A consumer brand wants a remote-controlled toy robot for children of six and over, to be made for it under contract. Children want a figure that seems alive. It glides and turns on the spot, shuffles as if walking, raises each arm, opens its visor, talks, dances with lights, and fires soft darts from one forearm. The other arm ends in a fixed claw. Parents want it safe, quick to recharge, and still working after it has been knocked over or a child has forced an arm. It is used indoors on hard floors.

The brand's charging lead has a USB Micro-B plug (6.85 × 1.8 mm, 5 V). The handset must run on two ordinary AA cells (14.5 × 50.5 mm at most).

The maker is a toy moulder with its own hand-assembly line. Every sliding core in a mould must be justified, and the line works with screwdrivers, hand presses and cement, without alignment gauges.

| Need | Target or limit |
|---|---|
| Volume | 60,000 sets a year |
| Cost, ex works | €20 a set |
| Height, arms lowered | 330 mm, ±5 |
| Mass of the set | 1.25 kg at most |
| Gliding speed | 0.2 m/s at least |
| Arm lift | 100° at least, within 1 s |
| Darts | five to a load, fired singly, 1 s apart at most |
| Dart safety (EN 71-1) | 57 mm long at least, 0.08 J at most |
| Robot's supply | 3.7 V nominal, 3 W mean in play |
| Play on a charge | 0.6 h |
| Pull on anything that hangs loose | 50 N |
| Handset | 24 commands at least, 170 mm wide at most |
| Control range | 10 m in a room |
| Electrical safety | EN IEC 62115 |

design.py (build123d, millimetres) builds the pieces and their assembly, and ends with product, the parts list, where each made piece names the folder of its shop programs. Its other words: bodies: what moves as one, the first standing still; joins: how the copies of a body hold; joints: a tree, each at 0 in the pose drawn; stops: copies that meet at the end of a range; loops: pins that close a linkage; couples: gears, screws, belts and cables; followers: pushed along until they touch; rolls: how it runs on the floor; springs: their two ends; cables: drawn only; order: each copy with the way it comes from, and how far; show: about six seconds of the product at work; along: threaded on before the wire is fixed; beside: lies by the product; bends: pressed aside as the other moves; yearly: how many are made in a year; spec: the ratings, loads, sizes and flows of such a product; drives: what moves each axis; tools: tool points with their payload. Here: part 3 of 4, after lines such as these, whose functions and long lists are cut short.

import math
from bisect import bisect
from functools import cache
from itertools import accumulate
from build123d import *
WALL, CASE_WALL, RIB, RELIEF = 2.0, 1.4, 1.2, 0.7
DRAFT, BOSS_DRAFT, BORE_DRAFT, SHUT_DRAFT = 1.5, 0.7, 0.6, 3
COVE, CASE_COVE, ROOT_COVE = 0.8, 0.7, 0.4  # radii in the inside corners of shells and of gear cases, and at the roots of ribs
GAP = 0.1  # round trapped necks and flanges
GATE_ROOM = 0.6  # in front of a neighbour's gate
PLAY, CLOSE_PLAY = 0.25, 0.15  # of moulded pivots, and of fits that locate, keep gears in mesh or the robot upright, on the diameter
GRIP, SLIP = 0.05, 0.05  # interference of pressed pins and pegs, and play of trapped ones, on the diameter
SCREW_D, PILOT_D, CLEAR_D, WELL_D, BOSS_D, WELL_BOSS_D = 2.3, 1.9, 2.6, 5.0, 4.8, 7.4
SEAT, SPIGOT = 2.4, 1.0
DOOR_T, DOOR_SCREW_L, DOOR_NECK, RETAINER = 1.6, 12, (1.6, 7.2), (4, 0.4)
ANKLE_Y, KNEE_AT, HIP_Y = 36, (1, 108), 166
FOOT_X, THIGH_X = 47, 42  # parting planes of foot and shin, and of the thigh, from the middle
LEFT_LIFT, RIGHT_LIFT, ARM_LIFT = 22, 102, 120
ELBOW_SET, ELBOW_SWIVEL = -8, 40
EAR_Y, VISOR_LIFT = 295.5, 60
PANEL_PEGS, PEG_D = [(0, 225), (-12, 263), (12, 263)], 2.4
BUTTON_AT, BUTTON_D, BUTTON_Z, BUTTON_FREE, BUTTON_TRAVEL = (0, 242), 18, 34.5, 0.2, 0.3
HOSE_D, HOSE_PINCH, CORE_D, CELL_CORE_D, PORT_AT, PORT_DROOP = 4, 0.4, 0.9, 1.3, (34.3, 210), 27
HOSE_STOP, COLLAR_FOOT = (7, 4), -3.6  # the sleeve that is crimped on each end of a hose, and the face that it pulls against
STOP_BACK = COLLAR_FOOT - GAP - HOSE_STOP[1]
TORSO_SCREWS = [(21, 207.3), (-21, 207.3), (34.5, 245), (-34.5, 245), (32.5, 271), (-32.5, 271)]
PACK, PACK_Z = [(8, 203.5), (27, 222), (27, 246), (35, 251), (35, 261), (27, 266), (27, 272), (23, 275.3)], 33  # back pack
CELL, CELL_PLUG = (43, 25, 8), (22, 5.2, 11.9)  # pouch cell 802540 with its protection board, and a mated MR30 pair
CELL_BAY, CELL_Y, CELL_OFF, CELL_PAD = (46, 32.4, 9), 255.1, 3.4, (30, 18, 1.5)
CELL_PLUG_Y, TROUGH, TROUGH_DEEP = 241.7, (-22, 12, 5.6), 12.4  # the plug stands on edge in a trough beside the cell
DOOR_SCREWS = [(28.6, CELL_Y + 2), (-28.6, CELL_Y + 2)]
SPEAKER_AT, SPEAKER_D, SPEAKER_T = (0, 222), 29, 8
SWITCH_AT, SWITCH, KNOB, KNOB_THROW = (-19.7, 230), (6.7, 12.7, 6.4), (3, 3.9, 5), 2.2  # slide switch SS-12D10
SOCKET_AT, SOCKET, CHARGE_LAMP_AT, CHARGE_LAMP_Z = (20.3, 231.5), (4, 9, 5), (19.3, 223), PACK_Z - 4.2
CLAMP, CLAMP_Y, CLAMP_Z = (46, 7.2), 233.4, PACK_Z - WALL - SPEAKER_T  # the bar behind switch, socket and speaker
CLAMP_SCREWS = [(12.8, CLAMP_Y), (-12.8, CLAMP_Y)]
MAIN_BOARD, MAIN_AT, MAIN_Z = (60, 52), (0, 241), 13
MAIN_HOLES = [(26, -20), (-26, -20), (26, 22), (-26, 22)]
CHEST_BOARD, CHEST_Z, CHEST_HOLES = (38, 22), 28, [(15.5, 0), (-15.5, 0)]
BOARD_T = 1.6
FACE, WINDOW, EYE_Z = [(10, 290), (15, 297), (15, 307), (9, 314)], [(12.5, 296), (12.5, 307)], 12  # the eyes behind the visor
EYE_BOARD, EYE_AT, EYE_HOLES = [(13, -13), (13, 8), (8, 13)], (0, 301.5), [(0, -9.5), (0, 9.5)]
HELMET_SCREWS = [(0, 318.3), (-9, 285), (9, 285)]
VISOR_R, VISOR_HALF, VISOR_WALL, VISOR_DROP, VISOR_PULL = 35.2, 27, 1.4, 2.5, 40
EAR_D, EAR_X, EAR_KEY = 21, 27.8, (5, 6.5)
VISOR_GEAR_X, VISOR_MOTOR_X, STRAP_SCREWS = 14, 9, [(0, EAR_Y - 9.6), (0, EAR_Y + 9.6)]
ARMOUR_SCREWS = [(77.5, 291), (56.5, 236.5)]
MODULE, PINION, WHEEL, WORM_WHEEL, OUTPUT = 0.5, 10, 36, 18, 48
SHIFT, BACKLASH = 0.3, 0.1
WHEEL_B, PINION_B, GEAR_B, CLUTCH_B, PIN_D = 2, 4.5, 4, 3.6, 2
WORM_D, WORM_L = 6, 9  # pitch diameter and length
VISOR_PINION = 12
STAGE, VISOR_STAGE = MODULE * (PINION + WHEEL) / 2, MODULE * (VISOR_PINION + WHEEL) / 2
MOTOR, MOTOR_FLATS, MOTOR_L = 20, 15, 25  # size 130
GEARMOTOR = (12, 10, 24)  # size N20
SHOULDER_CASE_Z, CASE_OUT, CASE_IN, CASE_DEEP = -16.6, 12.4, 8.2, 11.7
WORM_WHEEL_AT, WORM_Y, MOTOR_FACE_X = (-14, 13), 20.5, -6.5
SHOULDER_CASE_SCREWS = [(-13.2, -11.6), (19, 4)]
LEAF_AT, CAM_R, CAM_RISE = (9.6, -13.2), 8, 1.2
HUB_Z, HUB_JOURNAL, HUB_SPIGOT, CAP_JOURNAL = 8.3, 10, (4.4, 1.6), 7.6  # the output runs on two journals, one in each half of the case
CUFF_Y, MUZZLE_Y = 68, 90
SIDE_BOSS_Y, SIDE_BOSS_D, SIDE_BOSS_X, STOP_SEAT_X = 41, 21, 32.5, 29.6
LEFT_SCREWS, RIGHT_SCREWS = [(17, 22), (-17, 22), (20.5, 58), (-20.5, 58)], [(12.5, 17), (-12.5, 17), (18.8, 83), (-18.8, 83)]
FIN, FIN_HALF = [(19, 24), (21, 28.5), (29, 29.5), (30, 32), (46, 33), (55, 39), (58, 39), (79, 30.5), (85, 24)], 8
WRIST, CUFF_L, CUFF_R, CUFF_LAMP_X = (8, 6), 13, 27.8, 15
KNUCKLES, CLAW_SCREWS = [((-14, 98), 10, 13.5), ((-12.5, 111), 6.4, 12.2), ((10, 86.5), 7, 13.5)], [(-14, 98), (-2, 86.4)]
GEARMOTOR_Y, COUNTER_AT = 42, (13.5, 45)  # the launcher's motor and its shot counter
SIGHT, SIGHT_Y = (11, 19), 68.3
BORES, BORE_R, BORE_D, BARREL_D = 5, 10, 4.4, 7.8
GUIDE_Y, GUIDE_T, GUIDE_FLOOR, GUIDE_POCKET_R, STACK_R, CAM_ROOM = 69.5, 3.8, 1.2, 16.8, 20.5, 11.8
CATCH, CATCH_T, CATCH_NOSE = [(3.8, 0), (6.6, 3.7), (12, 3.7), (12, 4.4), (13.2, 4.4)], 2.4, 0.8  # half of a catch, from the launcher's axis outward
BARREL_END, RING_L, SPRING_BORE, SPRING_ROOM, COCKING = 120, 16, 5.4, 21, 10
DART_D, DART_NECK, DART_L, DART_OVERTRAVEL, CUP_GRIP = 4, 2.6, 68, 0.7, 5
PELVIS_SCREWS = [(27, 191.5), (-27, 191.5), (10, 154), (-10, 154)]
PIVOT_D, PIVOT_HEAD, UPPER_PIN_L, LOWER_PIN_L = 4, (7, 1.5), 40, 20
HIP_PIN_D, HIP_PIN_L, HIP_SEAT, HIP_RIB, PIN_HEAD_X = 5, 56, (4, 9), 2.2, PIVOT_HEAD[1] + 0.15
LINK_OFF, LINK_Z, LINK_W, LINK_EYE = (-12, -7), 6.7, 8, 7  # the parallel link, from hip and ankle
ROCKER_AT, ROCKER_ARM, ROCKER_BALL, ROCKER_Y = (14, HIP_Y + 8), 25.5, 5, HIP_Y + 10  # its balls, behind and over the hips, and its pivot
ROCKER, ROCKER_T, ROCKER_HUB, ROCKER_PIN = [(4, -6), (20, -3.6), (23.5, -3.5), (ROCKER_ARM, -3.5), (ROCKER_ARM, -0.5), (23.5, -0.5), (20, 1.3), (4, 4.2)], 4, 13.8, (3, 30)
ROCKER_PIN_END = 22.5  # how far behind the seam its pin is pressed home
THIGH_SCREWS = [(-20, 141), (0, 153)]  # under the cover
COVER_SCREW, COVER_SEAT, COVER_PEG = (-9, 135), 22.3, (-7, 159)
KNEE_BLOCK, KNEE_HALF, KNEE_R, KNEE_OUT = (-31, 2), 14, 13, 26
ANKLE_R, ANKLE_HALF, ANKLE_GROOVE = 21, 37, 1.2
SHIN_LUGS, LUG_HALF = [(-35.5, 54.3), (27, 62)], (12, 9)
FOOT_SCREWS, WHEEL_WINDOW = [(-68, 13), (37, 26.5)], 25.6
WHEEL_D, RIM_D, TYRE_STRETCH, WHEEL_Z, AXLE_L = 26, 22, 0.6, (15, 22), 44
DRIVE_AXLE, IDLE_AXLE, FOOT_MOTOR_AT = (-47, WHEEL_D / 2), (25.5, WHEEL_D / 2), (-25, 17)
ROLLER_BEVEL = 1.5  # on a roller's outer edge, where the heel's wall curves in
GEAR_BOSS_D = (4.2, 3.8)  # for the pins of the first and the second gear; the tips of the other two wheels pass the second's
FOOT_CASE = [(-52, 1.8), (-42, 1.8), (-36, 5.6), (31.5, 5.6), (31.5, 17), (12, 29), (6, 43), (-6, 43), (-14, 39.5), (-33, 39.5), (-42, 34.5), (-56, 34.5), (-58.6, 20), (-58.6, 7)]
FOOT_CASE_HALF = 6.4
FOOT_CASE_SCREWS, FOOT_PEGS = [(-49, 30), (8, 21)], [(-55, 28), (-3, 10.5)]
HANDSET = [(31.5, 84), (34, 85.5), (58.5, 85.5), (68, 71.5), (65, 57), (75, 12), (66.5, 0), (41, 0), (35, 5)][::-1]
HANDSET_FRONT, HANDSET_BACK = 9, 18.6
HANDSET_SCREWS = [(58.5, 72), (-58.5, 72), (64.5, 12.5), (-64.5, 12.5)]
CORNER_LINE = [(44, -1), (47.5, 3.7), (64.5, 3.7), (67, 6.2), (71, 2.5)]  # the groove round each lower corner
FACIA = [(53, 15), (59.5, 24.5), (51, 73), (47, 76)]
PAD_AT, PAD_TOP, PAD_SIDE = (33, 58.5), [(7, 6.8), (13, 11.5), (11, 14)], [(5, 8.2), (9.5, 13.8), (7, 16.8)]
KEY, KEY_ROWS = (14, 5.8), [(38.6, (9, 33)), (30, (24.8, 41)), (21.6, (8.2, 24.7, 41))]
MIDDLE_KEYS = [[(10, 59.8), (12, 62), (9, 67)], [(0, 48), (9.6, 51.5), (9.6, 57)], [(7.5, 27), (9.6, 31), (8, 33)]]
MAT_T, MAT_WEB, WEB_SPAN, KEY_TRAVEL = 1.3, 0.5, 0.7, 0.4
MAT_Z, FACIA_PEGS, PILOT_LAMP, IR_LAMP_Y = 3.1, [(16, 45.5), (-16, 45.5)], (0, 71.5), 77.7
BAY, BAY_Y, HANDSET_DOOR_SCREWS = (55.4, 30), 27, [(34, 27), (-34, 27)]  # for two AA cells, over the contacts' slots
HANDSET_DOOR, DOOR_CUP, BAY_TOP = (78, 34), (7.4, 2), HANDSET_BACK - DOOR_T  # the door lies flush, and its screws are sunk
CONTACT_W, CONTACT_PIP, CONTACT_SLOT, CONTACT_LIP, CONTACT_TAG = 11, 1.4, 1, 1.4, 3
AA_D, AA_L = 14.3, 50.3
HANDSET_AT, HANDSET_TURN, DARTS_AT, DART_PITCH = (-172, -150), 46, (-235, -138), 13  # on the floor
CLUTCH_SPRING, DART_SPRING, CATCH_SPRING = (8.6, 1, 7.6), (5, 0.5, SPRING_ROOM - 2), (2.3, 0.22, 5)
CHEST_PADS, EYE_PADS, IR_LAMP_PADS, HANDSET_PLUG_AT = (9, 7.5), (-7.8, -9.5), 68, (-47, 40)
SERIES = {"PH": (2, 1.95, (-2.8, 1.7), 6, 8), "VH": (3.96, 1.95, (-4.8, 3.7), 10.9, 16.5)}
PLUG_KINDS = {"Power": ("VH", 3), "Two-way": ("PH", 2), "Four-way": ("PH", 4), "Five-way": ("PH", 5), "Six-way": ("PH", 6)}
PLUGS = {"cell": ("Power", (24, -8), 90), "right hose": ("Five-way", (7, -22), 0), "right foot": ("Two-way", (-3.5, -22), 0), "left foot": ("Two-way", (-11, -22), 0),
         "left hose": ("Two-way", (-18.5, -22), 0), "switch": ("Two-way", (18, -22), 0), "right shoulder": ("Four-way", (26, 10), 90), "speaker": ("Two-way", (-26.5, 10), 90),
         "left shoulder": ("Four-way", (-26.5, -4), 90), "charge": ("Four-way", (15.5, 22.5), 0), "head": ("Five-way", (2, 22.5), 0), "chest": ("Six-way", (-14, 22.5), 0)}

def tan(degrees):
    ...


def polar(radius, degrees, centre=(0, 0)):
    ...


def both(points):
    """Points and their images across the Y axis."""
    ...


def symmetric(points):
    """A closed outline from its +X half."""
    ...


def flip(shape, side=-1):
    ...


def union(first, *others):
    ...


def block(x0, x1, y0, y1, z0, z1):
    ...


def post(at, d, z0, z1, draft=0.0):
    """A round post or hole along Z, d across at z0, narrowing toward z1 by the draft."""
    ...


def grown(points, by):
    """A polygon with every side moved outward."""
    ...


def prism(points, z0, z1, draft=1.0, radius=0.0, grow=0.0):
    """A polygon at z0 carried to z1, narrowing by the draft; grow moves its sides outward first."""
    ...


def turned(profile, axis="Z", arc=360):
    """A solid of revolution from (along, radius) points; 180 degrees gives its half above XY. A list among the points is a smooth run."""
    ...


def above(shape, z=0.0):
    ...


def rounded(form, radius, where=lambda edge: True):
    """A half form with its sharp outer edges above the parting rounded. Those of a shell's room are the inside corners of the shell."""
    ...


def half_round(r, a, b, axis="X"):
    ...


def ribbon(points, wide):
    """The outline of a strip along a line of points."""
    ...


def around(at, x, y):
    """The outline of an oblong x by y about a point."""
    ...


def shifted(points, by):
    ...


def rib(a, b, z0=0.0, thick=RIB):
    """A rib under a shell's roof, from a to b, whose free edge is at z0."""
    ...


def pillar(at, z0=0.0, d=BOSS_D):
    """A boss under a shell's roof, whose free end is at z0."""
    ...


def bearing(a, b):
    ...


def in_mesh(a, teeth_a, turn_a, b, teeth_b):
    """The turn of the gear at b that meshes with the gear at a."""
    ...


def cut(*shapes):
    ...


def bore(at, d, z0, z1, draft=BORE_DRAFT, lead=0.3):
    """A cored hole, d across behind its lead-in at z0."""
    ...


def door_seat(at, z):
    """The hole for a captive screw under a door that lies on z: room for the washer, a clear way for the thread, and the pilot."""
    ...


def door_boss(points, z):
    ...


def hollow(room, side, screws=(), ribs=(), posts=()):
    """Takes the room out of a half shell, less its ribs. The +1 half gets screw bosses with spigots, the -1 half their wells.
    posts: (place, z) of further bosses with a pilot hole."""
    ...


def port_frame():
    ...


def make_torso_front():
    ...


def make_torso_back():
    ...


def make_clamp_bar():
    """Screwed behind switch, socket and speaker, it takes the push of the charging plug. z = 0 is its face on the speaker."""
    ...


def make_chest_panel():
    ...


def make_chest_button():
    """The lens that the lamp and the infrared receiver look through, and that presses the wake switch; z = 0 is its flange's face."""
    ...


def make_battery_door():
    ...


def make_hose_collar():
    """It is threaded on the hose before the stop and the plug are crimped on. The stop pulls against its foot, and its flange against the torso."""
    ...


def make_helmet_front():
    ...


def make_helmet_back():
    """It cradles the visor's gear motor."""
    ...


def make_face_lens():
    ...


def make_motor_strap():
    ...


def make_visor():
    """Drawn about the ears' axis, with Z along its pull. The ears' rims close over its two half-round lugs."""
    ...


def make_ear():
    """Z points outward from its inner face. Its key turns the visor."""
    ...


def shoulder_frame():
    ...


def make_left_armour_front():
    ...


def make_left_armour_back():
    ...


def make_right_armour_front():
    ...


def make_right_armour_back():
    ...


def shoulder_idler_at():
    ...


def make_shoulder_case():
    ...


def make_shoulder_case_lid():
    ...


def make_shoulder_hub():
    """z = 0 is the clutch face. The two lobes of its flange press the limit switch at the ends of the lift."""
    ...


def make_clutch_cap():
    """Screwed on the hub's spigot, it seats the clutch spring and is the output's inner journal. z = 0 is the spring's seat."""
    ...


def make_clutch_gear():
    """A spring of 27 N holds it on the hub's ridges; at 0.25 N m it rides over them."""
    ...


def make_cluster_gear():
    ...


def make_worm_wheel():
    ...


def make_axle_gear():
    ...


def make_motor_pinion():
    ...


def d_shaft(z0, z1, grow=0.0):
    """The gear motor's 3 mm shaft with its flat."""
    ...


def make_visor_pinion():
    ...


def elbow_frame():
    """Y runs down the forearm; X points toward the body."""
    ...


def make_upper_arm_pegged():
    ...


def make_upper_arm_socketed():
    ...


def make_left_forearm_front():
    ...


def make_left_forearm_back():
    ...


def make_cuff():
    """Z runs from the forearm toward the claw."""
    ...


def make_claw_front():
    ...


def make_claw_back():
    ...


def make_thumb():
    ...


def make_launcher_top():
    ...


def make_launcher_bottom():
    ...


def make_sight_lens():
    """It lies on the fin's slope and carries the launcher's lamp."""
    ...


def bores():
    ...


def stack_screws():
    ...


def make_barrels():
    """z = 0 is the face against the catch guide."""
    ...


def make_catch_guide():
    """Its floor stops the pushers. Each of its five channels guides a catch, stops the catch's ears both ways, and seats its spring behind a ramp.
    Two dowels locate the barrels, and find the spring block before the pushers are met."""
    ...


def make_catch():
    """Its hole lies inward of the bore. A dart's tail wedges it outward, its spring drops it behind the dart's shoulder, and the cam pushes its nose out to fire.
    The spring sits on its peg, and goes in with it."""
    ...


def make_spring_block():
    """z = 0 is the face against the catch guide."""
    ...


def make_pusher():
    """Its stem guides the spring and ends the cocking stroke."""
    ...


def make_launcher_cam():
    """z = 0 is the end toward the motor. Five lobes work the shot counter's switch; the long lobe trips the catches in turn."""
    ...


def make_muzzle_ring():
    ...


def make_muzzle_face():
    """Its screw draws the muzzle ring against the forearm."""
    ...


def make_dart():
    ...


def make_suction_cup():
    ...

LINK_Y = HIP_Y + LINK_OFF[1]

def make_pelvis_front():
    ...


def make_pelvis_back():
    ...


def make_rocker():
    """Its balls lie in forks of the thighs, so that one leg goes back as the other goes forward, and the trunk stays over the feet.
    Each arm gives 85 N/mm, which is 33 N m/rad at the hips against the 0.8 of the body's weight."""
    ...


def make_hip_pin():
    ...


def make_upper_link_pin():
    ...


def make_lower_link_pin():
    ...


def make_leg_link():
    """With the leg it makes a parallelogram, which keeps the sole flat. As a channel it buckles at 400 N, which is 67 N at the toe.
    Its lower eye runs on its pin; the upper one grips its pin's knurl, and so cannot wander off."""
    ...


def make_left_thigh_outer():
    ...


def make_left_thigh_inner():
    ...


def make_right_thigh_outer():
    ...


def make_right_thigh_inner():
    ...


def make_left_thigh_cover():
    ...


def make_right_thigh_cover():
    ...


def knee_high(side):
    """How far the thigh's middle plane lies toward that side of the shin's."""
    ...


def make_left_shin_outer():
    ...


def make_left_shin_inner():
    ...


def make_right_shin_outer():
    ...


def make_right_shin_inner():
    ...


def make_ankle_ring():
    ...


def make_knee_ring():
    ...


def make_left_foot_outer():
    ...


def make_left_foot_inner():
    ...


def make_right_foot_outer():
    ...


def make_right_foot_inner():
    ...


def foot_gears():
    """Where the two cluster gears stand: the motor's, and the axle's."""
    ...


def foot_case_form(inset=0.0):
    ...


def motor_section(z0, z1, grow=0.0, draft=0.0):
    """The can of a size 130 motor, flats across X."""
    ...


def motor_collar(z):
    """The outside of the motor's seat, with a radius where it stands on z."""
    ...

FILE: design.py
def foot_case_half(side):
    """The chassis of a foot: it carries both axles, the gears, the ankle pin and the link pin. The -1 half holds the motor."""
    top, (first, second) = FOOT_CASE_HALF, foot_gears()
    link = (LINK_OFF[0], ANKLE_Y + LINK_OFF[1])
    gear_bosses = {first: 4.7, second: 2.3} if side < 0 else {first: 2.1, second: 4.6}
    with BuildPart() as part:
        add(foot_case_form())
        add([turned([(top, 0), (top, 1.45), (top + 2.7, 1.4), (top + 3, 1.1), (top + 3, 0)]).moved(Pos(*at)) for at in FOOT_PEGS])
        room = rounded(foot_case_form(CASE_WALL), CASE_COVE).cut(*[pillar(at, 2.8, 7) for at in ((0, ANKLE_Y), link)])
        hollow(rounded(room, ROOT_COVE), side, FOOT_CASE_SCREWS, [pillar(at, z, d) for (at, z), d in zip(gear_bosses.items(), GEAR_BOSS_D)])
        if side < 0:
            add(motor_collar(top).moved(Pos(*FOOT_MOTOR_AT)) & prism(FOOT_CASE, 0, top + 6, 1, 2))
            cut(*[motor_section(*seat).moved(Pos(*FOOT_MOTOR_AT)) for seat in ((top, top + 2.8, 0.03), (top + 2.8, top + 6, 0.06, -2))], post(FOOT_MOTOR_AT, 6.1, 3, top))
        cut(*[post(at, PIN_D + 0.2, 3, top) for at in (DRIVE_AXLE, IDLE_AXLE)])
        for at, z in gear_bosses.items():
            bore(at, PIN_D - GRIP if z < 3 else PIN_D + CLOSE_PLAY, z, top + ROOT_COVE, 0, 0.2)  # a gear's pin is pressed into the longer of its bosses, and has play in the other
        for at in ((0, ANKLE_Y), link):
            bore(at, PIVOT_D - GRIP, top, 2.8, 0)
        if side > 0:
            cut(*[post(at, PILOT_D - 0.1, 4, top, BORE_DRAFT) for at in FOOT_CASE_SCREWS])
    return flip(part.part, side)


def make_foot_case():
    return foot_case_half(-1)


def make_foot_case_lid():
    return foot_case_half(1)


def wheel(d, bevel=0.0):
    """Z points outward from the foot's middle. The hub runs against the gear case."""
    z0, z1, r = FOOT_CASE_HALF + 0.3, WHEEL_Z[1], d / 2
    with BuildPart() as part:
        add(turned([(z0, 0), (z0, 2.4), (z1 - 1.6, 2.6), (z1 - 1.6, r - 1.7), (WHEEL_Z[0], r - 1.5), (WHEEL_Z[0], r - 0.08), (z1 - bevel, r), (z1, r - bevel), (z1, 0)]))
        fillet(part.edges().filter_by(lambda edge: abs(edge.center().Z - z1 + 1.6) < GAP / 2), COVE)
        cut(turned([(z0, 0), (z0, 1.35), (z1 - 4.5, 1.1), (z1 - 4.2, (PIN_D - GRIP) / 2), (z1, (PIN_D - GRIP) / 2), (z1, 0)]))
    return part.part


def make_drive_wheel():
    return wheel(RIM_D)


def make_roller():
    return wheel(WHEEL_D, ROLLER_BEVEL)


def make_tyre():
    """Its bore is stretched over the rim."""
    (z0, z1), r = WHEEL_Z, RIM_D / 2 - TYRE_STRETCH / 2
    with BuildPart() as part:
        add(turned([(z0, r - 0.08), (z0, WHEEL_D / 2 - 0.6), (z0 + 0.6, WHEEL_D / 2), (z1 - 0.6, WHEEL_D / 2), (z1, WHEEL_D / 2 - 0.6), (z1, r)]))
    return part.part


# ---------------------------------------------------------------- handset

def handset_form(high, inset=0.0):
    """A tray with a bevelled edge."""
    points = symmetric(HANDSET)
    return union(prism(points, 0, high - 2.5, DRAFT, 3, -inset), prism(points, high - 2.5, high - inset, 35, 3, -inset - (high - 2.5) * tan(DRAFT))) if not inset else prism(points, 0, high - inset, 4, 3, -inset)


def keys():
    """The outlines of the 27 keys."""
    pad = [around((0, 0), 10.5, 9), *[[(x, way * y) for x, y in symmetric(PAD_TOP)] for way in (1, -1)], *[[(way * y, x) for x, y in symmetric(PAD_SIDE)] for way in (1, -1)]]
    pads = [shifted(points, at) for at in both([PAD_AT]) for points in pad]
    return [*pads, *[symmetric(points) for points in MIDDLE_KEYS], *[around(at, *KEY) for y, xs in KEY_ROWS for at in both([(x, y) for x in xs])]]


def key_centres():
    return [tuple(round((max(v) + min(v)) / 2, 1) for v in zip(*points)) for points in keys()]


def handset_notches():
    return [half_round(2.55, IR_LAMP_Y, 87, "Y")]


def lamp_rib():
    """The infrared lamp's flange lies between this rib and the board's edge."""
    return rib((-6, IR_LAMP_Y + 1.7), (6, IR_LAMP_Y + 1.7))


def make_handset_front():
    top = HANDSET_FRONT
    with BuildPart() as part:
        add(handset_form(top))
        add(prism(around((0, 12.2), 120, 1.8), top, top + 0.8, 20, 0.8))
        hollow(rounded(handset_form(top, WALL), COVE), 1, HANDSET_SCREWS, [lamp_rib()])
        cut(prism(symmetric(FACIA), top - WALL, top, -3, 1.5, GAP), *handset_notches())
        cut(*[post(at, d, top - 0.5, top, -20) for x, y, d in ((53.5, 75, 2), (54.5, 79.5, 1.2), (56.7, 77.3, 1.2)) for at in both([(x, y)])])
        line = prism(ribbon(CORNER_LINE, 1), top - 0.5, top, -10)
        cut(line, line.mirror(Plane.YZ))
    return part.part


def cell_bay(grow=0.0):
    return prism(around((0, BAY_Y), BAY[0] - 2 * (CONTACT_SLOT + CONTACT_LIP) * (not grow), BAY[1]), BAY_TOP - AA_D - 0.6 - grow, HANDSET_BACK + 1, -0.7, 0, grow)


def door_recess(grow=0.0):
    return prism(around((0, BAY_Y), *HANDSET_DOOR), BAY_TOP - grow, HANDSET_BACK + 1, -2, 4, grow + 0.15)


def contact_slots():
    """T-slots in the bay's ends, which the contacts slide down behind their lips; the two single ones have a slit in the floor for their tags."""
    floor, end, cells = BAY_TOP - AA_D - 0.6, BAY[0] / 2 - CONTACT_SLOT / 2, [BAY_Y + way * BAY[1] / 4 for way in (1, -1)]
    plates = [around((end, BAY_Y), CONTACT_SLOT, CONTACT_W + BAY[1] / 2), *[around((-end, y), CONTACT_SLOT, CONTACT_W) for y in cells]]
    necks = [around((way * (end - 1.5), y), 3, CONTACT_W - 3) for way in (1, -1) for y in cells]
    return [*[prism(points, floor, HANDSET_BACK, -BORE_DRAFT) for points in plates + necks], *[prism(around((-end, y), CONTACT_SLOT, CONTACT_TAG + 0.4), floor, -1, 0) for y in cells]]


def handset_room(inset=WALL):
    return handset_form(HANDSET_BACK, inset).cut(cell_bay(inset * 0.7), door_recess(inset * 0.7), *[post(at, DOOR_CUP[0] + inset * 1.6, BAY_TOP - DOOR_CUP[1] - inset * 0.8, 30, -1) for at in HANDSET_DOOR_SCREWS])


def make_handset_back():
    """Its posts press the board and the key mat against the facia."""
    props = [*both([(33, 58.5), (46, 27)]), (0, 58.5)]
    with BuildPart() as part:
        add(handset_form(HANDSET_BACK))
        hollow(handset_room(), -1, HANDSET_SCREWS, [lamp_rib(), *[pillar(at, 0, 3) for at in props], *[door_boss(around(at, 8, 4.8), BAY_TOP - DOOR_CUP[1]) for at in both([(32.5, BAY_Y)])]])
        add([*[post(at, 3, 0, 1.6 - MAT_Z, 1) for at in props], *[post(at, 3, 1.5, 1.6 - MAT_Z, 1) for at in both([(14, BAY_Y)])]])
        cut(cell_bay(), door_recess(), *contact_slots(), *handset_notches(), *[post(at, DOOR_CUP[0] + 0.4, BAY_TOP - DOOR_CUP[1], HANDSET_BACK, -1) for at in HANDSET_DOOR_SCREWS])
        cut(prism(around((0, BAY_Y + HANDSET_DOOR[1] / 2), 7, 2 * GATE_ROOM), BAY_TOP, HANDSET_BACK, -2, grow=0.15))  # for the door's gate
        for at in HANDSET_DOOR_SCREWS:
            door_seat(at, BAY_TOP - DOOR_CUP[1])
    return flip(part.part)


def make_handset_door():
    with BuildPart() as part:
        add(prism(around((0, 0), *HANDSET_DOOR), 0, DOOR_T, 2, 4))
        for at in shifted(HANDSET_DOOR_SCREWS, (0, -BAY_Y)):
            add(post(at, DOOR_CUP[0], 0, -DOOR_CUP[1], 1))
            cut(post(at, WELL_D, DOOR_T - DOOR_CUP[1], DOOR_T, -1), post(at, CLEAR_D, -DOOR_CUP[1], 0))
    return part.part


def make_facia():
    points, foot, ledge = symmetric(FACIA), MAT_Z + MAT_T, HANDSET_FRONT - WALL
    with BuildPart() as part:
        add([prism(points, foot, ledge, 1, 1.5, 1.6), prism(points, ledge, ledge + 1.2, 3, 1.5)])
        cut(prism(points, foot, ledge - 0.4, 1, 1.5, -0.6))
        add([post(at, PEG_D, ledge, MAT_Z - 1.5, 1) for at in FACIA_PEGS])
        cut(*[prism(key, ledge - 1, ledge + 2, 0, 0.8, 0.25) for key in keys()], post(PILOT_LAMP, 4.2, ledge - 1, ledge + 2))
    return part.part

def make_key_mat():
    """Silicone of 40 Shore A. Each key hangs in a thin web, and 2 to 3 N press its pip onto its pads on the board.
    The pips' faces are screen-printed with conductive carbon ink, which closes the pads with under 200 ohms."""
    with BuildPart() as part:
        add(prism(symmetric(FACIA), 0, MAT_T, 0, 1.5, 1.6))
        add([*[prism(key, MAT_T, 7, 2, 0.8) for key in keys()], post(PILOT_LAMP, 5.4, MAT_T, 2), post(PILOT_LAMP, 3.9, 2, 5.4, 3)])
        cut(*[prism(key, 0, MAT_T - MAT_WEB, 0, 0.8, WEB_SPAN) for key in keys()], *[post(at, PEG_D + 0.1, 0, MAT_T) for at in FACIA_PEGS], post(PILOT_LAMP, 3.4, 0, 1.2))
        cut(prism(around(HANDSET_PLUG_AT, 5.4, 3.4), 0, MAT_T, 0, 1))  # for the pins of the battery's socket
        add([post(at, 3.6, MAT_T - MAT_WEB, KEY_TRAVEL) for at in key_centres()])
    return part.part


# ---------------------------------------------------------------- boards, bare

def bare_board(points, holes, d=CLEAR_D):
    with BuildPart() as part:
        with BuildSketch():
            Polygon(*points, align=None)
            with Locations(*holes):
                Circle(d / 2, mode=Mode.SUBTRACT)
        extrude(amount=BOARD_T)
    return part.part


def make_main_board():
    _, at, turn = PLUGS["cell"]
    with BuildPart() as part:
        add(bare_board(around((0, 0), *MAIN_BOARD), MAIN_HOLES))
        cut(*[post(polar(k * SERIES["VH"][0], turn, at), 1.7, 0, BOARD_T) for k in (-1, 0, 1)])
    return part.part


def make_chest_board():
    return bare_board(around((0, 0), *CHEST_BOARD), CHEST_HOLES)


def make_eye_board():
    return bare_board(symmetric(EYE_BOARD), EYE_HOLES)


def make_handset_board():
    return bare_board(grown(symmetric(FACIA), 1.6), FACIA_PEGS)


# ---------------------------------------------------------------- springs and bought parts

def revolved(profile):
    with BuildPart() as part:
        add(turned(profile))
    return part.part


def coil(outer, wire, long):
    return revolved([(0, outer / 2 - wire), (0, outer / 2), (long, outer / 2), (long, outer / 2 - wire)])


def make_clutch_spring():
    return coil(*CLUTCH_SPRING)


def make_dart_spring():
    return coil(*DART_SPRING)


def make_catch_spring():
    return coil(*CATCH_SPRING)


def make_screw(long):
    return revolved([(-long, 0), (-long, 0.25), (1.84 - long, SCREW_D / 2), (0, SCREW_D / 2), (0, 2.2), (1.1, 2.2), (1.9, 1.45), (1.9, 0)])


def make_door_screw():
    neck, long = DOOR_NECK
    return revolved([(-DOOR_SCREW_L, 0), (-DOOR_SCREW_L, 0.7), (0.6 - DOOR_SCREW_L, SCREW_D / 2), (-long, SCREW_D / 2), (-long, neck / 2), (0, neck / 2), (0, 2.2), (1.1, 2.2), (1.9, 1.45), (1.9, 0)])


def make_retaining_washer():
    """It stretches over the thread and closes round the neck."""
    return coil(RETAINER[0], (RETAINER[0] - DOOR_NECK[0]) / 2 - 0.1, RETAINER[1])


def make_hose_stop():
    """As crimped."""
    return coil(HOSE_STOP[0], (HOSE_STOP[0] - HOSE_D + HOSE_PINCH) / 2, HOSE_STOP[1])


def make_pin(d, long):
    c = d / 10
    return revolved([(0, 0), (0, d / 2 - c), (c, d / 2), (long - c, d / 2), (long, d / 2 - c), (long, 0)])


def make_o_ring():
    with BuildPart() as part:
        Torus(12, 1)
    return part.part


def make_motor():
    with BuildPart() as part:
        add([motor_section(-MOTOR_L, 0), post((0, 0), 6, 0, 1.6), post((0, 0), 10, -MOTOR_L, -MOTOR_L - 2)])
        cut(post((0, 0), PIN_D + 0.06, -20, 1.6))
    return part.part


def make_motor_shaft():
    return revolved([(-19.9, 0), (-19.9, PIN_D / 2), (9.5, PIN_D / 2), (9.5, 0)])


def make_gear_motor():
    wide, high, long = GEARMOTOR
    with BuildPart() as part:
        add([block(-wide / 2, wide / 2, -high / 2, high / 2, -long, 0), post((0, 0), 4, 0, 0.7)])
        cut(post((0, 0), 3.06, -6, 0.7))
    return part.part


def make_gear_motor_shaft():
    with BuildPart() as part:
        add([post((0, 0), 3, -5.9, 1.7), d_shaft(1.7, 10)])
    return part.part


def make_worm():
    """One right-hand start; its crest lies on +X at z = 0."""
    lead, tip, root = math.pi * MODULE, WORM_D / 2 + 0.9 * MODULE, WORM_D / 2 - 1.25 * MODULE
    half = lambda r: 360 / lead * (lead / 4 - BACKLASH * 0.7 - (r - WORM_D / 2) * tan(20))
    flank = lambda way: Edge.make_spline([Vector(polar(r, way * half(r))) for r in (tip + (root - tip) * k / 6 for k in range(7))])
    arc = lambda r, middle: Edge.make_three_point_arc(polar(r, half(r)), polar(r, middle), polar(r, -half(r)))
    face = Face(Wire([arc(tip, 0), flank(1), arc(root, 180), flank(-1)]))
    turn = Solid.extrude_linear_with_rotation(face, (0, 0, 0), (0, 0, lead), 360)
    with BuildPart() as part:
        add([turn.moved(Pos(0, 0, k * lead)) for k in range(round(WORM_L / lead))])
        cut(post((0, 0), PIN_D - 0.02, -1, WORM_L + 1))
    return part.part


def make_leaf_switch():
    with BuildPart() as part:
        add(block(-2, 2, -2.5, 2.5, 0, 2.3))
    return part.part


def make_switch_leaf():
    """A strip with a half-round knee that rides on the cam."""
    with BuildPart() as part:
        add([block(-0.15, 0.15, 2.5, 14.6, 0.2, 1.6), post((0, 13.2), 2.2, 0.2, 1.6) & block(-2, 0, 10, 16, 0, 2)])
        cut(post((0, 13.2), 1.6, 0, 2))
    return part.part


def make_cell():
    with BuildPart() as part:
        Box(*CELL, align=(Align.CENTER, Align.CENTER, Align.MIN))
        fillet(part.edges().filter_by(Axis.X), 2)
    return part.part


def make_cell_pad():
    with BuildPart() as part:
        Box(*CELL_PAD, align=(Align.CENTER, Align.CENTER, Align.MAX))
    return part.part


def make_cell_plug():
    long, thick, wide = CELL_PLUG
    with BuildPart() as part:
        add([block(-long / 2, 2, -thick / 2, thick / 2, 0, wide), block(2, long / 2, 0.4 - thick / 2, thick / 2 - 0.4, 0.4, wide - 0.4)])
    return part.part


def make_speaker():
    return revolved([(0, 0), (0, SPEAKER_D / 2), (2.6, SPEAKER_D / 2), (5, 8), (SPEAKER_T, 8), (SPEAKER_T, 0)])


def make_slide_switch():
    with BuildPart() as part:
        add([prism(around((0, 0), *SWITCH[:2]), 0, SWITCH[2], 0), prism(around((0, -KNOB_THROW / 2), *KNOB[:2]), 0, -KNOB[2], 0)])
    return part.part


def make_usb_socket():
    with BuildPart() as part:
        add([prism(around((0, 0), *SOCKET[:2]), 0, SOCKET[2], 0), block(-1.4, 1.4, -3.9, 3.9, -2, 0)])
        cut(block(-0.95, 0.95, -3.5, 3.5, -2, 3))  # takes a USB Micro-B plug
    return part.part


def make_wake_switch():
    with BuildPart() as part:
        add(block(-3, 3, -3, 3, 0, 3.5))
        cut(post((0, 0), 3.6, 1.2, 3.5))
    return part.part


def make_wake_plunger():
    return revolved([(1.2 + BUTTON_TRAVEL, 0), (1.2 + BUTTON_TRAVEL, 1.75), (5, 1.75), (5, 0)])


def make_plug(kind):
    """A JST socket with its keyed plug in it."""
    series, ways = PLUG_KINDS[kind]
    pitch, past, (y0, y1), socket, top = SERIES[series]
    x = pitch * (ways - 1) / 2 + past
    with BuildPart() as part:
        add([block(-x, x, y0, y1, 0, socket), block(0.6 - x, x - 0.6, y0 + 0.6, y1 - 0.5, socket, top), block(-0.6, 0.6, y1 - 0.5, y1, socket, top)])
    return part.part


def make_lamp(d):
    tall = {3: 5.16, 5: 8.6}[d]
    with BuildPart() as part:
        add([post((0, 0), d + 0.8, 0, 1), post((0, 0), d, 1, tall - d / 2), block(-1.5, 1.5, -0.25, 0.25, -4, 0)])
        add(above(Solid.make_sphere(d / 2)).moved(Pos(0, 0, tall - d / 2)))
    return part.part


def make_aa_cell():
    return revolved([(0, 0), (0, 6.75), (0.5, AA_D / 2), (48.6, AA_D / 2), (49.1, 6.75), (49.1, 2.55), (AA_L, 2.55), (AA_L, 0)])


def make_contact(*poles):
    """A plate for one or two cells, with a spring for each minus pole (-1) and a pip for each plus pole (1); Z points at the cells.
    Two barbs bite into the lips of its slot. A single one has a solder tag, which passes the bay's floor."""
    half, spots = AA_D / 2 + 0.3, [(k - (len(poles) - 1) / 2) * BAY[1] / 2 for k in range(len(poles))]
    edge = spots[-1] + CONTACT_W / 2
    with BuildPart() as part:
        add(block(-half, half - 0.2, -edge, edge, 0, 0.4))
        add([post((0, y), 7, 0.4, BAY[0] - CONTACT_PIP - AA_L + 0.3, 25) if pole < 0 else post((0, y), 4, 0.4, CONTACT_PIP, 30) for y, pole in zip(spots, poles)])
        add([post((1.5 - half, way * (edge - 0.7)), 1.2, 0.4, CONTACT_SLOT + 0.04, 25) for way in (1, -1)])
        if len(poles) == 1:
            add(block(-half - 3, -half, -CONTACT_TAG / 2, CONTACT_TAG / 2, 0, 0.4))
    return part.part


# ---------------------------------------------------------------- where everything stands

def other_side(place):
    """Where the mirror image of a left-hand piece stands."""
    p = Plane(place)
    return Plane((-p.origin.X, p.origin.Y, p.origin.Z), x_dir=(-p.x_dir.X, p.x_dir.Y, p.x_dir.Z), z_dir=(p.z_dir.X, -p.z_dir.Y, -p.z_dir.Z)).location


def spot(at, z=0.0, turn=0.0):
    return Pos(at[0], at[1], z) * Rot(0, 0, turn)


def screws(place, points, z=-SEAT):
    """Screws whose heads bear at z and whose tips point at the parting."""
    return [place * spot(at, z) * Rot(180 if z < 0 else 0, 0, 0) for at in points]


OVER, TO_X, TO_Y = Rot(0, 180, 0), Rot(0, 90, 0), Rot(-90, 0, 0)  # Z turned over, onto X, onto Y
SIDES = {"left": 1, "right": -1}
LIFT = {1: LEFT_LIFT, -1: RIGHT_LIFT}
TRUNK = Plane.XZ.location
BACK = TRUNK * OVER
HALF = {1: TRUNK, -1: other_side(TRUNK)}
MAIN = TRUNK * spot(MAIN_AT, MAIN_Z) * OVER
SOCKETS = {kind: [MAIN * spot(at, BOARD_T, turn) for k, at, turn in PLUGS.values() if k == kind] for kind in PLUG_KINDS}
EARS = TRUNK * Pos(0, EAR_Y)
VISOR = EARS * Rot(-VISOR_PULL, 0, 0)
VISOR_MOTOR = EARS * Pos(VISOR_MOTOR_X, 0, -VISOR_STAGE) * TO_X
VISOR_TURN = in_mesh((0, 0), WHEEL, 0, (VISOR_STAGE, 0), VISOR_PINION)
CASE = {s: HALF[s] * shoulder_frame() * Pos(SHOULDER_CASE_Z, 0) * TO_X for s in (1, -1)}
ARM = {s: HALF[s] * shoulder_frame() * Rot(-s * LIFT[s], 0, 0) for s in (1, -1)}
FOREARM = ARM[1] * elbow_frame() * Rot(0, -ELBOW_SET, 0)
LAUNCHER = ARM[-1] * elbow_frame() * Rot(0, ELBOW_SET, 0) * OVER
STACK = LAUNCHER * Pos(0, GUIDE_Y) * TO_Y
CHANNELS = [STACK * spot((0, 0), (GUIDE_FLOOR + GUIDE_T) / 2, bearing((0, 0), at)) for at in bores()]
CAM_TURN = 90 + 180 / BORES
SIGHT_SLOPE = bearing(FIN[6], FIN[7])
SIGHT_PLACE = LAUNCHER * Pos(0, SIGHT_Y, FIN[6][1] + (SIGHT_Y - FIN[6][0]) * tan(SIGHT_SLOPE)) * Rot(SIGHT_SLOPE, 0, 0)
LEAF_SWITCHES = [*[CASE[s] * spot(LEAF_AT, 8.7) for s in (1, -1)], LAUNCHER * Plane((COUNTER_AT[0], COUNTER_AT[1] - 1.1, -6.5), x_dir=(0, 0, -1), z_dir=(0, 1, 0)).location]
THIGH_AT = {s: Plane.YZ.offset(s * THIGH_X).location for s in (1, -1)}
FOOT_AT = {s: Plane.YZ.offset(s * FOOT_X).location for s in (1, -1)}
OUTWARD = {1: Location(), -1: OVER}
LINK_AT = (LINK_OFF[0], ANKLE_Y + LINK_OFF[1])
HAND = Pos(*HANDSET_AT) * Rot(0, 0, HANDSET_TURN) * Plane.XZ.location
BAY_AT = HAND * Pos(0, BAY_Y, AA_D / 2 + 0.3 - BAY_TOP)
HANDSET_PLUG = HAND * spot(HANDSET_PLUG_AT, MAT_Z - BOARD_T) * OVER
PORTS = {s: HALF[s] * port_frame() for s in (1, -1)}
FOREARMS = {1: FOREARM, -1: LAUNCHER}
HOSE_STOPS = [*[PORTS[s] * Pos(STOP_BACK, 0) * TO_X for s in (1, -1)], *[FOREARMS[s] * Pos(-s * STOP_SEAT_X, SIDE_BOSS_Y) * Rot(0, s * 90, 0) for s in (1, -1)]]
ROCKER_PLACE = TRUNK * Pos(0, ROCKER_Y, -ROCKER_AT[0])
DARTS = [Pos(*DARTS_AT, DART_D / 2) * Rot(0, 0, HANDSET_TURN) * Pos(0, k * DART_PITCH) * Rot(0, -3, 0) for k in range(BORES)]


def shoulder_train(s):
    """Where hub, cluster gear, worm wheel, motor and worm stand, turned into mesh."""
    idler, hub = shoulder_idler_at(), s * (ARM_LIFT / 2 - LIFT[s])
    first = in_mesh((0, 0), OUTPUT, hub, idler, PINION)
    second = in_mesh(idler, WHEEL, first, WORM_WHEEL_AT, PINION)
    motor = CASE[s] * Pos(MOTOR_FACE_X, WORM_Y) * Rot(0, -90, 0)
    gap = MOTOR_FACE_X - WORM_WHEEL_AT[0] - 2.5 + math.radians(second - 90 + 180 / WORM_WHEEL) * MODULE * WORM_WHEEL / 2
    return {"hub": CASE[s] * spot((0, 0), HUB_Z, hub), "cluster": CASE[s] * spot(idler, 1.9, first), "worm wheel": CASE[s] * spot(WORM_WHEEL_AT, -1.5, second),
            "motor": motor * Rot(0, 0, 90), "worm": motor * spot((0, 0), 2.5, -90 - 360 * gap / (math.pi * MODULE))}


def foot_train(s):
    """Where the gears of a foot stand, from the axle to the motor, turned into mesh."""
    first, second = foot_gears()
    b = in_mesh(DRIVE_AXLE, WHEEL, 0, second, PINION)
    a = in_mesh(second, WHEEL, b, first, PINION)
    return {"axle": FOOT_AT[s] * spot(DRIVE_AXLE, 0.6), "second": FOOT_AT[s] * spot(second, -2.1, b), "first": FOOT_AT[s] * spot(first, -4.6, a),
            "pinion": FOOT_AT[s] * spot(FOOT_MOTOR_AT, -4.7, in_mesh(first, WHEEL, a, FOOT_MOTOR_AT, PINION)), "motor": FOOT_AT[s] * spot(FOOT_MOTOR_AT, -FOOT_CASE_HALF)}


SHOULDER_TRAIN, FOOT_TRAIN = {s: shoulder_train(s) for s in (1, -1)}, {s: foot_train(s) for s in (1, -1)}
CLUTCH_CAPS = [SHOULDER_TRAIN[s]["hub"] * Pos(0, 0, -CLUTCH_B - CLUTCH_SPRING[2]) * OVER for s in (1, -1)]
CAPTIVE_SCREWS = screws(TRUNK, DOOR_SCREWS, -PACK_Z - DOOR_T) + screws(HAND, HANDSET_DOOR_SCREWS, DOOR_CUP[1] - HANDSET_BACK)

SCREWS = {"Torso screw": screws(TRUNK, TORSO_SCREWS), "Helmet screw": screws(TRUNK, HELMET_SCREWS), "Pelvis screw": screws(TRUNK, PELVIS_SCREWS),
          "Armour screw": [p for s in (1, -1) for p in screws(HALF[s], ARMOUR_SCREWS, -s * SEAT)],
          "Gear case screw": [p for s in (1, -1) for p in screws(CASE[s], SHOULDER_CASE_SCREWS)] + [p for s in (1, -1) for p in screws(FOOT_AT[s], FOOT_CASE_SCREWS)],
          "Forearm screw": screws(FOREARM, LEFT_SCREWS) + screws(LAUNCHER, RIGHT_SCREWS), "Claw screw": screws(FOREARM, CLAW_SCREWS),
          "Muzzle screw": screws(STACK, [(0, 0)], MUZZLE_Y + RING_L + 1.8 - GUIDE_Y),
          "Thigh screw": [p for s in (1, -1) for p in screws(THIGH_AT[s], THIGH_SCREWS, s * SEAT)],
          "Shin screw": [p for s in (1, -1) for p in screws(FOOT_AT[s], [*SHIN_LUGS, KNEE_AT], -s * SEAT)],
          "Foot screw": [p for s in (1, -1) for p in screws(FOOT_AT[s], FOOT_SCREWS, -s * SEAT)], "Handset screw": screws(HAND, HANDSET_SCREWS),
          "Board screw": [p * Rot(180, 0, 0) for holes, at, z in ((MAIN_HOLES, MAIN_AT, MAIN_Z), (CHEST_HOLES, BUTTON_AT, CHEST_Z), (EYE_HOLES, EYE_AT, EYE_Z))
                          for p in screws(TRUNK, shifted(holes, at), z - BOARD_T)],
          "Strap screw": [TRUNK * spot(at, GEARMOTOR[1] / 2 + 1.6 - VISOR_STAGE) for at in STRAP_SCREWS],
          "Clamp screw": [TRUNK * spot(at, WALL - CLAMP_Z) for at in CLAMP_SCREWS],
          "Clutch screw": [cap * Pos(0, 0, HUB_SPIGOT[1] + RIB) for cap in CLUTCH_CAPS],
          "Cover screw": [p for s in (1, -1) for p in screws(THIGH_AT[s], [COVER_SCREW], s * COVER_SEAT)]}


def copies(piece, places):
    return [place * piece for place in places]


def pair(places):
    """The left-hand place, then the right-hand one."""
    return [places(s) for s in (1, -1)]


if __name__ == "__main__":
    screw = make_screw(8)
    assembly = Compound(children=[
        TRUNK * make_torso_front(),  # Torso front-1
        TRUNK * make_torso_back(),  # Torso back-1
        TRUNK * make_chest_panel(),  # Chest panel-1
        TRUNK * spot(BUTTON_AT, BUTTON_Z) * make_chest_button(),  # Chest button-1
        TRUNK * spot(BUTTON_AT, CHEST_Z - BOARD_T) * make_chest_board(),  # Chest board-1
        TRUNK * spot(BUTTON_AT, CHEST_Z) * make_wake_switch(),  # Wake switch-1
        TRUNK * spot(BUTTON_AT, CHEST_Z) * make_wake_plunger(),  # Wake plunger-1
        MAIN * make_main_board(),  # Main board-1
        *copies(make_plug("Power"), SOCKETS["Power"]),  # Power plug
        *copies(make_plug("Two-way"), [*SOCKETS["Two-way"], HANDSET_PLUG]),  # Two-way plug
        *copies(make_plug("Four-way"), SOCKETS["Four-way"]),  # Four-way plug
        *copies(make_plug("Five-way"), SOCKETS["Five-way"]),  # Five-way plug
        *copies(make_plug("Six-way"), SOCKETS["Six-way"]),  # Six-way plug
        BACK * Pos(0, CELL_Y + CELL_OFF, PACK_Z - CELL_BAY[2]) * make_cell(),  # Cell-1
        BACK * Pos(0, CELL_PLUG_Y, PACK_Z - TROUGH_DEEP) * make_cell_plug(),  # Cell plug-1
        BACK * Pos(0, CELL_Y, PACK_Z) * make_battery_door(),  # Battery door-1
        BACK * Pos(0, CELL_Y + CELL_OFF, PACK_Z) * make_cell_pad(),  # Cell pad-1
        TRUNK * spot(SPEAKER_AT, WALL - PACK_Z) * make_speaker(),  # Speaker-1
        TRUNK * spot(SWITCH_AT, WALL - PACK_Z) * make_slide_switch(),  # Power switch-1
        TRUNK * spot(SOCKET_AT, WALL - PACK_Z) * make_usb_socket(),  # Charging socket-1
        TRUNK * Pos(0, CLAMP_Y, -CLAMP_Z) * make_clamp_bar(),  # Clamp bar-1
        *copies(make_hose_collar(), PORTS.values()),  # Hose collar
        *copies(make_hose_stop(), HOSE_STOPS),  # Hose stop

        TRUNK * make_helmet_front(),  # Helmet front-1
        TRUNK * make_helmet_back(),  # Helmet back-1
        EARS * make_face_lens(),  # Face lens-1
        TRUNK * spot(EYE_AT, EYE_Z - BOARD_T) * make_eye_board(),  # Eye board-1
        VISOR * make_visor(),  # Visor-1
        *copies(make_ear(), pair(lambda s: VISOR * Pos(s * EAR_X, 0) * Rot(0, s * 90, 0) * Rot(0, 0, s * 90))),  # Ear
        EARS * TO_X * Pos(0, 0, -30) * make_pin(PIN_D, 60),  # Visor axle-1
        EARS * Pos(0, 0, GEARMOTOR[1] / 2 - VISOR_STAGE) * make_motor_strap(),  # Motor strap-1
        VISOR_MOTOR * spot((0, 0), VISOR_GEAR_X - VISOR_MOTOR_X, VISOR_TURN) * make_visor_pinion(),  # Visor pinion-1
        VISOR_MOTOR * Rot(0, 0, 90) * make_gear_motor(),  # Visor motor-1
        VISOR_MOTOR * Rot(0, 0, VISOR_TURN) * make_gear_motor_shaft(),  # Visor motor shaft-1

        HALF[1] * make_left_armour_front(),  # Left armour front-1
        HALF[1] * make_left_armour_back(),  # Left armour back-1
        HALF[-1] * make_right_armour_front(),  # Right armour front-1
        HALF[-1] * make_right_armour_back(),  # Right armour back-1
        *copies(make_shoulder_case(), CASE.values()),  # Shoulder case
        *copies(make_shoulder_case_lid(), CASE.values()),  # Shoulder case lid
        *copies(make_shoulder_hub(), pair(lambda s: SHOULDER_TRAIN[s]["hub"])),  # Shoulder hub
        *copies(make_clutch_gear(), pair(lambda s: SHOULDER_TRAIN[s]["hub"])),  # Clutch gear
        *copies(make_clutch_spring(), pair(lambda s: SHOULDER_TRAIN[s]["hub"] * Pos(0, 0, -CLUTCH_B - CLUTCH_SPRING[2]))),  # Clutch spring
        *copies(make_clutch_cap(), CLUTCH_CAPS),  # Clutch cap
        *copies(make_worm_wheel(), pair(lambda s: SHOULDER_TRAIN[s]["worm wheel"])),  # Worm wheel
        *copies(make_worm(), pair(lambda s: SHOULDER_TRAIN[s]["worm"])),  # Worm
        *copies(make_pin(PIN_D, 16), [CASE[s] * spot(at, -6) for s in (1, -1) for at in (shoulder_idler_at(), WORM_WHEEL_AT)]),  # Shoulder gear pin
        *copies(make_leaf_switch(), LEAF_SWITCHES),  # Leaf switch
        *copies(make_switch_leaf(), LEAF_SWITCHES),  # Switch leaf
        *copies(make_motor(), [train[s]["motor"] for train in (SHOULDER_TRAIN, FOOT_TRAIN) for s in (1, -1)]),  # Motor
        *copies(make_motor_shaft(), [train[s]["motor"] for train in (SHOULDER_TRAIN, FOOT_TRAIN) for s in (1, -1)]),  # Motor shaft
        *copies(make_cluster_gear(), [*pair(lambda s: SHOULDER_TRAIN[s]["cluster"]), *[FOOT_TRAIN[s][gear] for s in (1, -1) for gear in ("first", "second")]]),  # Cluster gear
        *copies(make_axle_gear(), [*pair(lambda s: FOOT_TRAIN[s]["axle"]), EARS * Pos(VISOR_GEAR_X, 0) * TO_X]),  # Axle gear

        *copies(make_upper_arm_pegged(), ARM.values()),  # Upper arm pegged
        *copies(make_upper_arm_socketed(), ARM.values()),  # Upper arm socketed
        *copies(make_o_ring(), pair(lambda s: ARM[s] * elbow_frame() * Pos(0, 2.45) * TO_Y)),  # Elbow ring
        FOREARM * make_left_forearm_front(),  # Left forearm front-1
        FOREARM * make_left_forearm_back(),  # Left forearm back-1
        FOREARM * Pos(0, CUFF_Y + GAP) * TO_Y * make_cuff(),  # Cuff-1
        FOREARM * make_claw_front(),  # Claw front-1
        FOREARM * make_claw_back(),  # Claw back-1
        FOREARM * make_thumb(),  # Thumb-1
        *copies(make_lamp(3), [FOREARM * Pos(CUFF_LAMP_X, CUFF_Y - WALL - 1.1) * TO_Y, SIGHT_PLACE * Pos(0, 0, -4), TRUNK * spot(CHARGE_LAMP_AT, 1 - CHARGE_LAMP_Z) * OVER]),  # Lamp
        LAUNCHER * make_launcher_top(),  # Launcher top-1
        LAUNCHER * make_launcher_bottom(),  # Launcher bottom-1
        SIGHT_PLACE * make_sight_lens(),  # Sight lens-1
        STACK * make_spring_block(),  # Spring block-1
        STACK * make_catch_guide(),  # Catch guide-1
        *copies(make_catch(), [place * Pos(0, 0, -CATCH_T / 2) for place in CHANNELS]),  # Catch
        *copies(make_catch_spring(), [place * Pos(CATCH[-1][0], 0) * TO_X for place in CHANNELS]),  # Catch spring
        STACK * Pos(0, 0, GUIDE_T) * make_barrels(),  # Barrels-1
        *copies(make_pusher(), [STACK * spot(at) for at in bores()]),  # Pusher
        *copies(make_dart_spring(), [STACK * spot(at, -SPRING_ROOM) for at in bores()]),  # Dart spring
        LAUNCHER * Pos(0, GEARMOTOR_Y) * TO_Y * make_gear_motor(),  # Launcher motor-1
        LAUNCHER * Pos(0, GEARMOTOR_Y) * TO_Y * Rot(0, 0, CAM_TURN) * make_gear_motor_shaft(),  # Launcher motor shaft-1
        LAUNCHER * Pos(0, GEARMOTOR_Y + 1.8) * TO_Y * Rot(0, 0, CAM_TURN) * make_launcher_cam(),  # Launcher cam-1
        LAUNCHER * Pos(0, MUZZLE_Y + GAP) * TO_Y * make_muzzle_ring(),  # Muzzle ring-1
        LAUNCHER * Pos(0, MUZZLE_Y + RING_L) * TO_Y * make_muzzle_face(),  # Muzzle face-1

        TRUNK * make_pelvis_front(),  # Pelvis front-1
        TRUNK * make_pelvis_back(),  # Pelvis back-1
        ROCKER_PLACE * make_rocker(),  # Rocker-1
        TRUNK * Pos(0, ROCKER_Y, -ROCKER_PIN_END) * make_pin(*ROCKER_PIN),  # Rocker pin-1
        *copies(make_hip_pin(), pair(lambda s: TRUNK * Pos(s * PIN_HEAD_X, HIP_Y) * Rot(0, s * 90, 0))),  # Hip pin
        *copies(make_upper_link_pin(), pair(lambda s: TRUNK * Pos(s * PIN_HEAD_X, LINK_Y, -LINK_OFF[0]) * Rot(0, s * 90, 0))),  # Upper link pin
        *copies(make_leg_link(), pair(lambda s: FOOT_AT[s] * spot(LINK_AT) * OUTWARD[-s] * Pos(0, 0, LINK_Z))),  # Leg link
        *copies(make_lower_link_pin(), pair(lambda s: FOOT_AT[s] * spot(LINK_AT) * OUTWARD[s] * Pos(0, 0, -LINK_Z - LINK_EYE - 0.2))),  # Lower link pin
        THIGH_AT[1] * make_left_thigh_outer(),  # Left thigh outer-1
        THIGH_AT[1] * make_left_thigh_inner(),  # Left thigh inner-1
        THIGH_AT[1] * make_left_thigh_cover(),  # Left thigh cover-1
        THIGH_AT[-1] * make_right_thigh_outer(),  # Right thigh outer-1
        THIGH_AT[-1] * make_right_thigh_inner(),  # Right thigh inner-1
        THIGH_AT[-1] * make_right_thigh_cover(),  # Right thigh cover-1
        FOOT_AT[1] * make_left_shin_outer(),  # Left shin outer-1
        FOOT_AT[1] * make_left_shin_inner(),  # Left shin inner-1
        FOOT_AT[-1] * make_right_shin_outer(),  # Right shin outer-1
        FOOT_AT[-1] * make_right_shin_inner(),  # Right shin inner-1
        *copies(make_knee_ring(), pair(lambda s: FOOT_AT[s] * spot(KNEE_AT, s * (KNEE_OUT + knee_high(1))) * OUTWARD[s])),  # Knee ring
        *copies(make_ankle_ring(), pair(lambda s: FOOT_AT[s] * spot((0, ANKLE_Y), s * ANKLE_HALF) * OUTWARD[s])),  # Ankle ring
        *copies(make_pin(PIVOT_D, 40), pair(lambda s: FOOT_AT[s] * spot((0, ANKLE_Y), -20))),  # Ankle pin

        FOOT_AT[1] * make_left_foot_outer(),  # Left foot outer-1
        FOOT_AT[1] * make_left_foot_inner(),  # Left foot inner-1
        FOOT_AT[-1] * make_right_foot_outer(),  # Right foot outer-1
        FOOT_AT[-1] * make_right_foot_inner(),  # Right foot inner-1
        *copies(make_foot_case(), FOOT_AT.values()),  # Foot case
        *copies(make_foot_case_lid(), FOOT_AT.values()),  # Foot case lid
        *copies(make_motor_pinion(), pair(lambda s: FOOT_TRAIN[s]["pinion"])),  # Motor pinion
        *copies(make_pin(PIN_D, 12), [FOOT_AT[s] * spot(at, -6) for s in (1, -1) for at in foot_gears()]),  # Foot gear pin
        *copies(make_pin(PIN_D, AXLE_L), [FOOT_AT[s] * spot(at, -AXLE_L / 2) for at in (DRIVE_AXLE, IDLE_AXLE) for s in (1, -1)]),  # Axle
        *copies(make_drive_wheel(), [FOOT_AT[s] * spot(DRIVE_AXLE) * OUTWARD[way] for s in (1, -1) for way in (1, -1)]),  # Drive wheel
        *copies(make_tyre(), [FOOT_AT[s] * spot(DRIVE_AXLE) * OUTWARD[way] for s in (1, -1) for way in (1, -1)]),  # Tyre

        *copies(make_roller(), [FOOT_AT[s] * spot(IDLE_AXLE) * OUTWARD[way] for s in (1, -1) for way in (1, -1)]),  # Roller

        HAND * make_handset_front(),  # Handset front-1
        HAND * make_handset_back(),  # Handset back-1
        HAND * make_facia(),  # Facia-1
        HAND * Pos(0, 0, MAT_Z) * make_key_mat(),  # Key mat-1
        HAND * Pos(0, 0, MAT_Z - BOARD_T) * make_handset_board(),  # Handset board-1
        HAND * Pos(0, IR_LAMP_Y) * TO_Y * make_lamp(5),  # Infrared lamp-1
        HAND * Pos(0, BAY_Y, -BAY_TOP) * OVER * make_handset_door(),  # Handset door-1
        *copies(make_aa_cell(), [BAY_AT * Pos(way * (BAY[0] / 2 - CONTACT_PIP - AA_L), way * BAY[1] / 4) * Rot(0, way * 90, 0) for way in (1, -1)]),  # AA cell
        BAY_AT * Pos(BAY[0] / 2, 0) * Rot(0, 0, 180) * TO_X * make_contact(1, -1),  # Bridge contact-1
        BAY_AT * Pos(-BAY[0] / 2, BAY[1] / 4) * TO_X * make_contact(-1),  # Minus contact-1
        BAY_AT * Pos(-BAY[0] / 2, -BAY[1] / 4) * TO_X * make_contact(1),  # Plus contact-1
        *copies(make_dart(), DARTS),  # Dart
        *copies(make_suction_cup(), [place * Pos(DART_L - CUP_GRIP, 0) * TO_X for place in DARTS]),  # Suction cup

        *copies(screw, SCREWS["Torso screw"]),  # Torso screw
        *copies(screw, SCREWS["Helmet screw"]),  # Helmet screw
        *copies(screw, SCREWS["Pelvis screw"]),  # Pelvis screw
        *copies(screw, SCREWS["Armour screw"]),  # Armour screw
        *copies(screw, SCREWS["Gear case screw"]),  # Gear case screw
        *copies(screw, SCREWS["Forearm screw"]),  # Forearm screw
        *copies(screw, SCREWS["Claw screw"]),  # Claw screw
        *copies(make_screw(12), screws(STACK, stack_screws(), GUIDE_T + WALL)),  # Launcher screw
        *copies(screw, SCREWS["Muzzle screw"]),  # Muzzle screw
        *copies(screw, SCREWS["Thigh screw"]),  # Thigh screw
        *copies(screw, SCREWS["Shin screw"]),  # Shin screw
        *copies(screw, SCREWS["Foot screw"]),  # Foot screw
        *copies(screw, SCREWS["Handset screw"]),  # Handset screw
        *copies(screw, SCREWS["Board screw"]),  # Board screw
        *copies(screw, SCREWS["Strap screw"]),  # Strap screw
        *copies(screw, SCREWS["Clamp screw"]),  # Clamp screw
        *copies(screw, SCREWS["Clutch screw"]),  # Clutch screw
        *copies(make_door_screw(), CAPTIVE_SCREWS),  # Door screw
        *copies(make_retaining_washer(), [place * Pos(0, 0, -DOOR_T - RETAINER[1]) for place in CAPTIVE_SCREWS]),  # Retaining washer
        *copies(screw, SCREWS["Cover screw"]),  # Cover screw
    ])


# ---------------------------------------------------------------- the product

def at(place, *point):
    return [round(v, 3) for v in (place * Pos(*point or (0, 0, 0))).position]


def way(place, *vector):
    return [round(v, 5) + 0.0 for v in (Pos(-place.position) * place * Pos(*vector or (0, 0, 1))).position]


def named(piece, *numbers):
    return [f"{piece}-{n}" for n in numbers]


def ones(*names):
    return [f"{name}-1" for name in names]


def share(piece, each, s, first=0):
    """The left-hand (s = 1) or the right-hand copies of a piece that each side has so many of."""
    return named(piece, *[first + k + 1 + each * (s < 0) for k in range(each)])


WHITE, GREEN, DARK, SILVER, NATURAL = "#f4f3ee plastic", "#62c832 plastic", "#0b3d26 plastic", "#a9abb0 paint", "#ece8dc plastic"
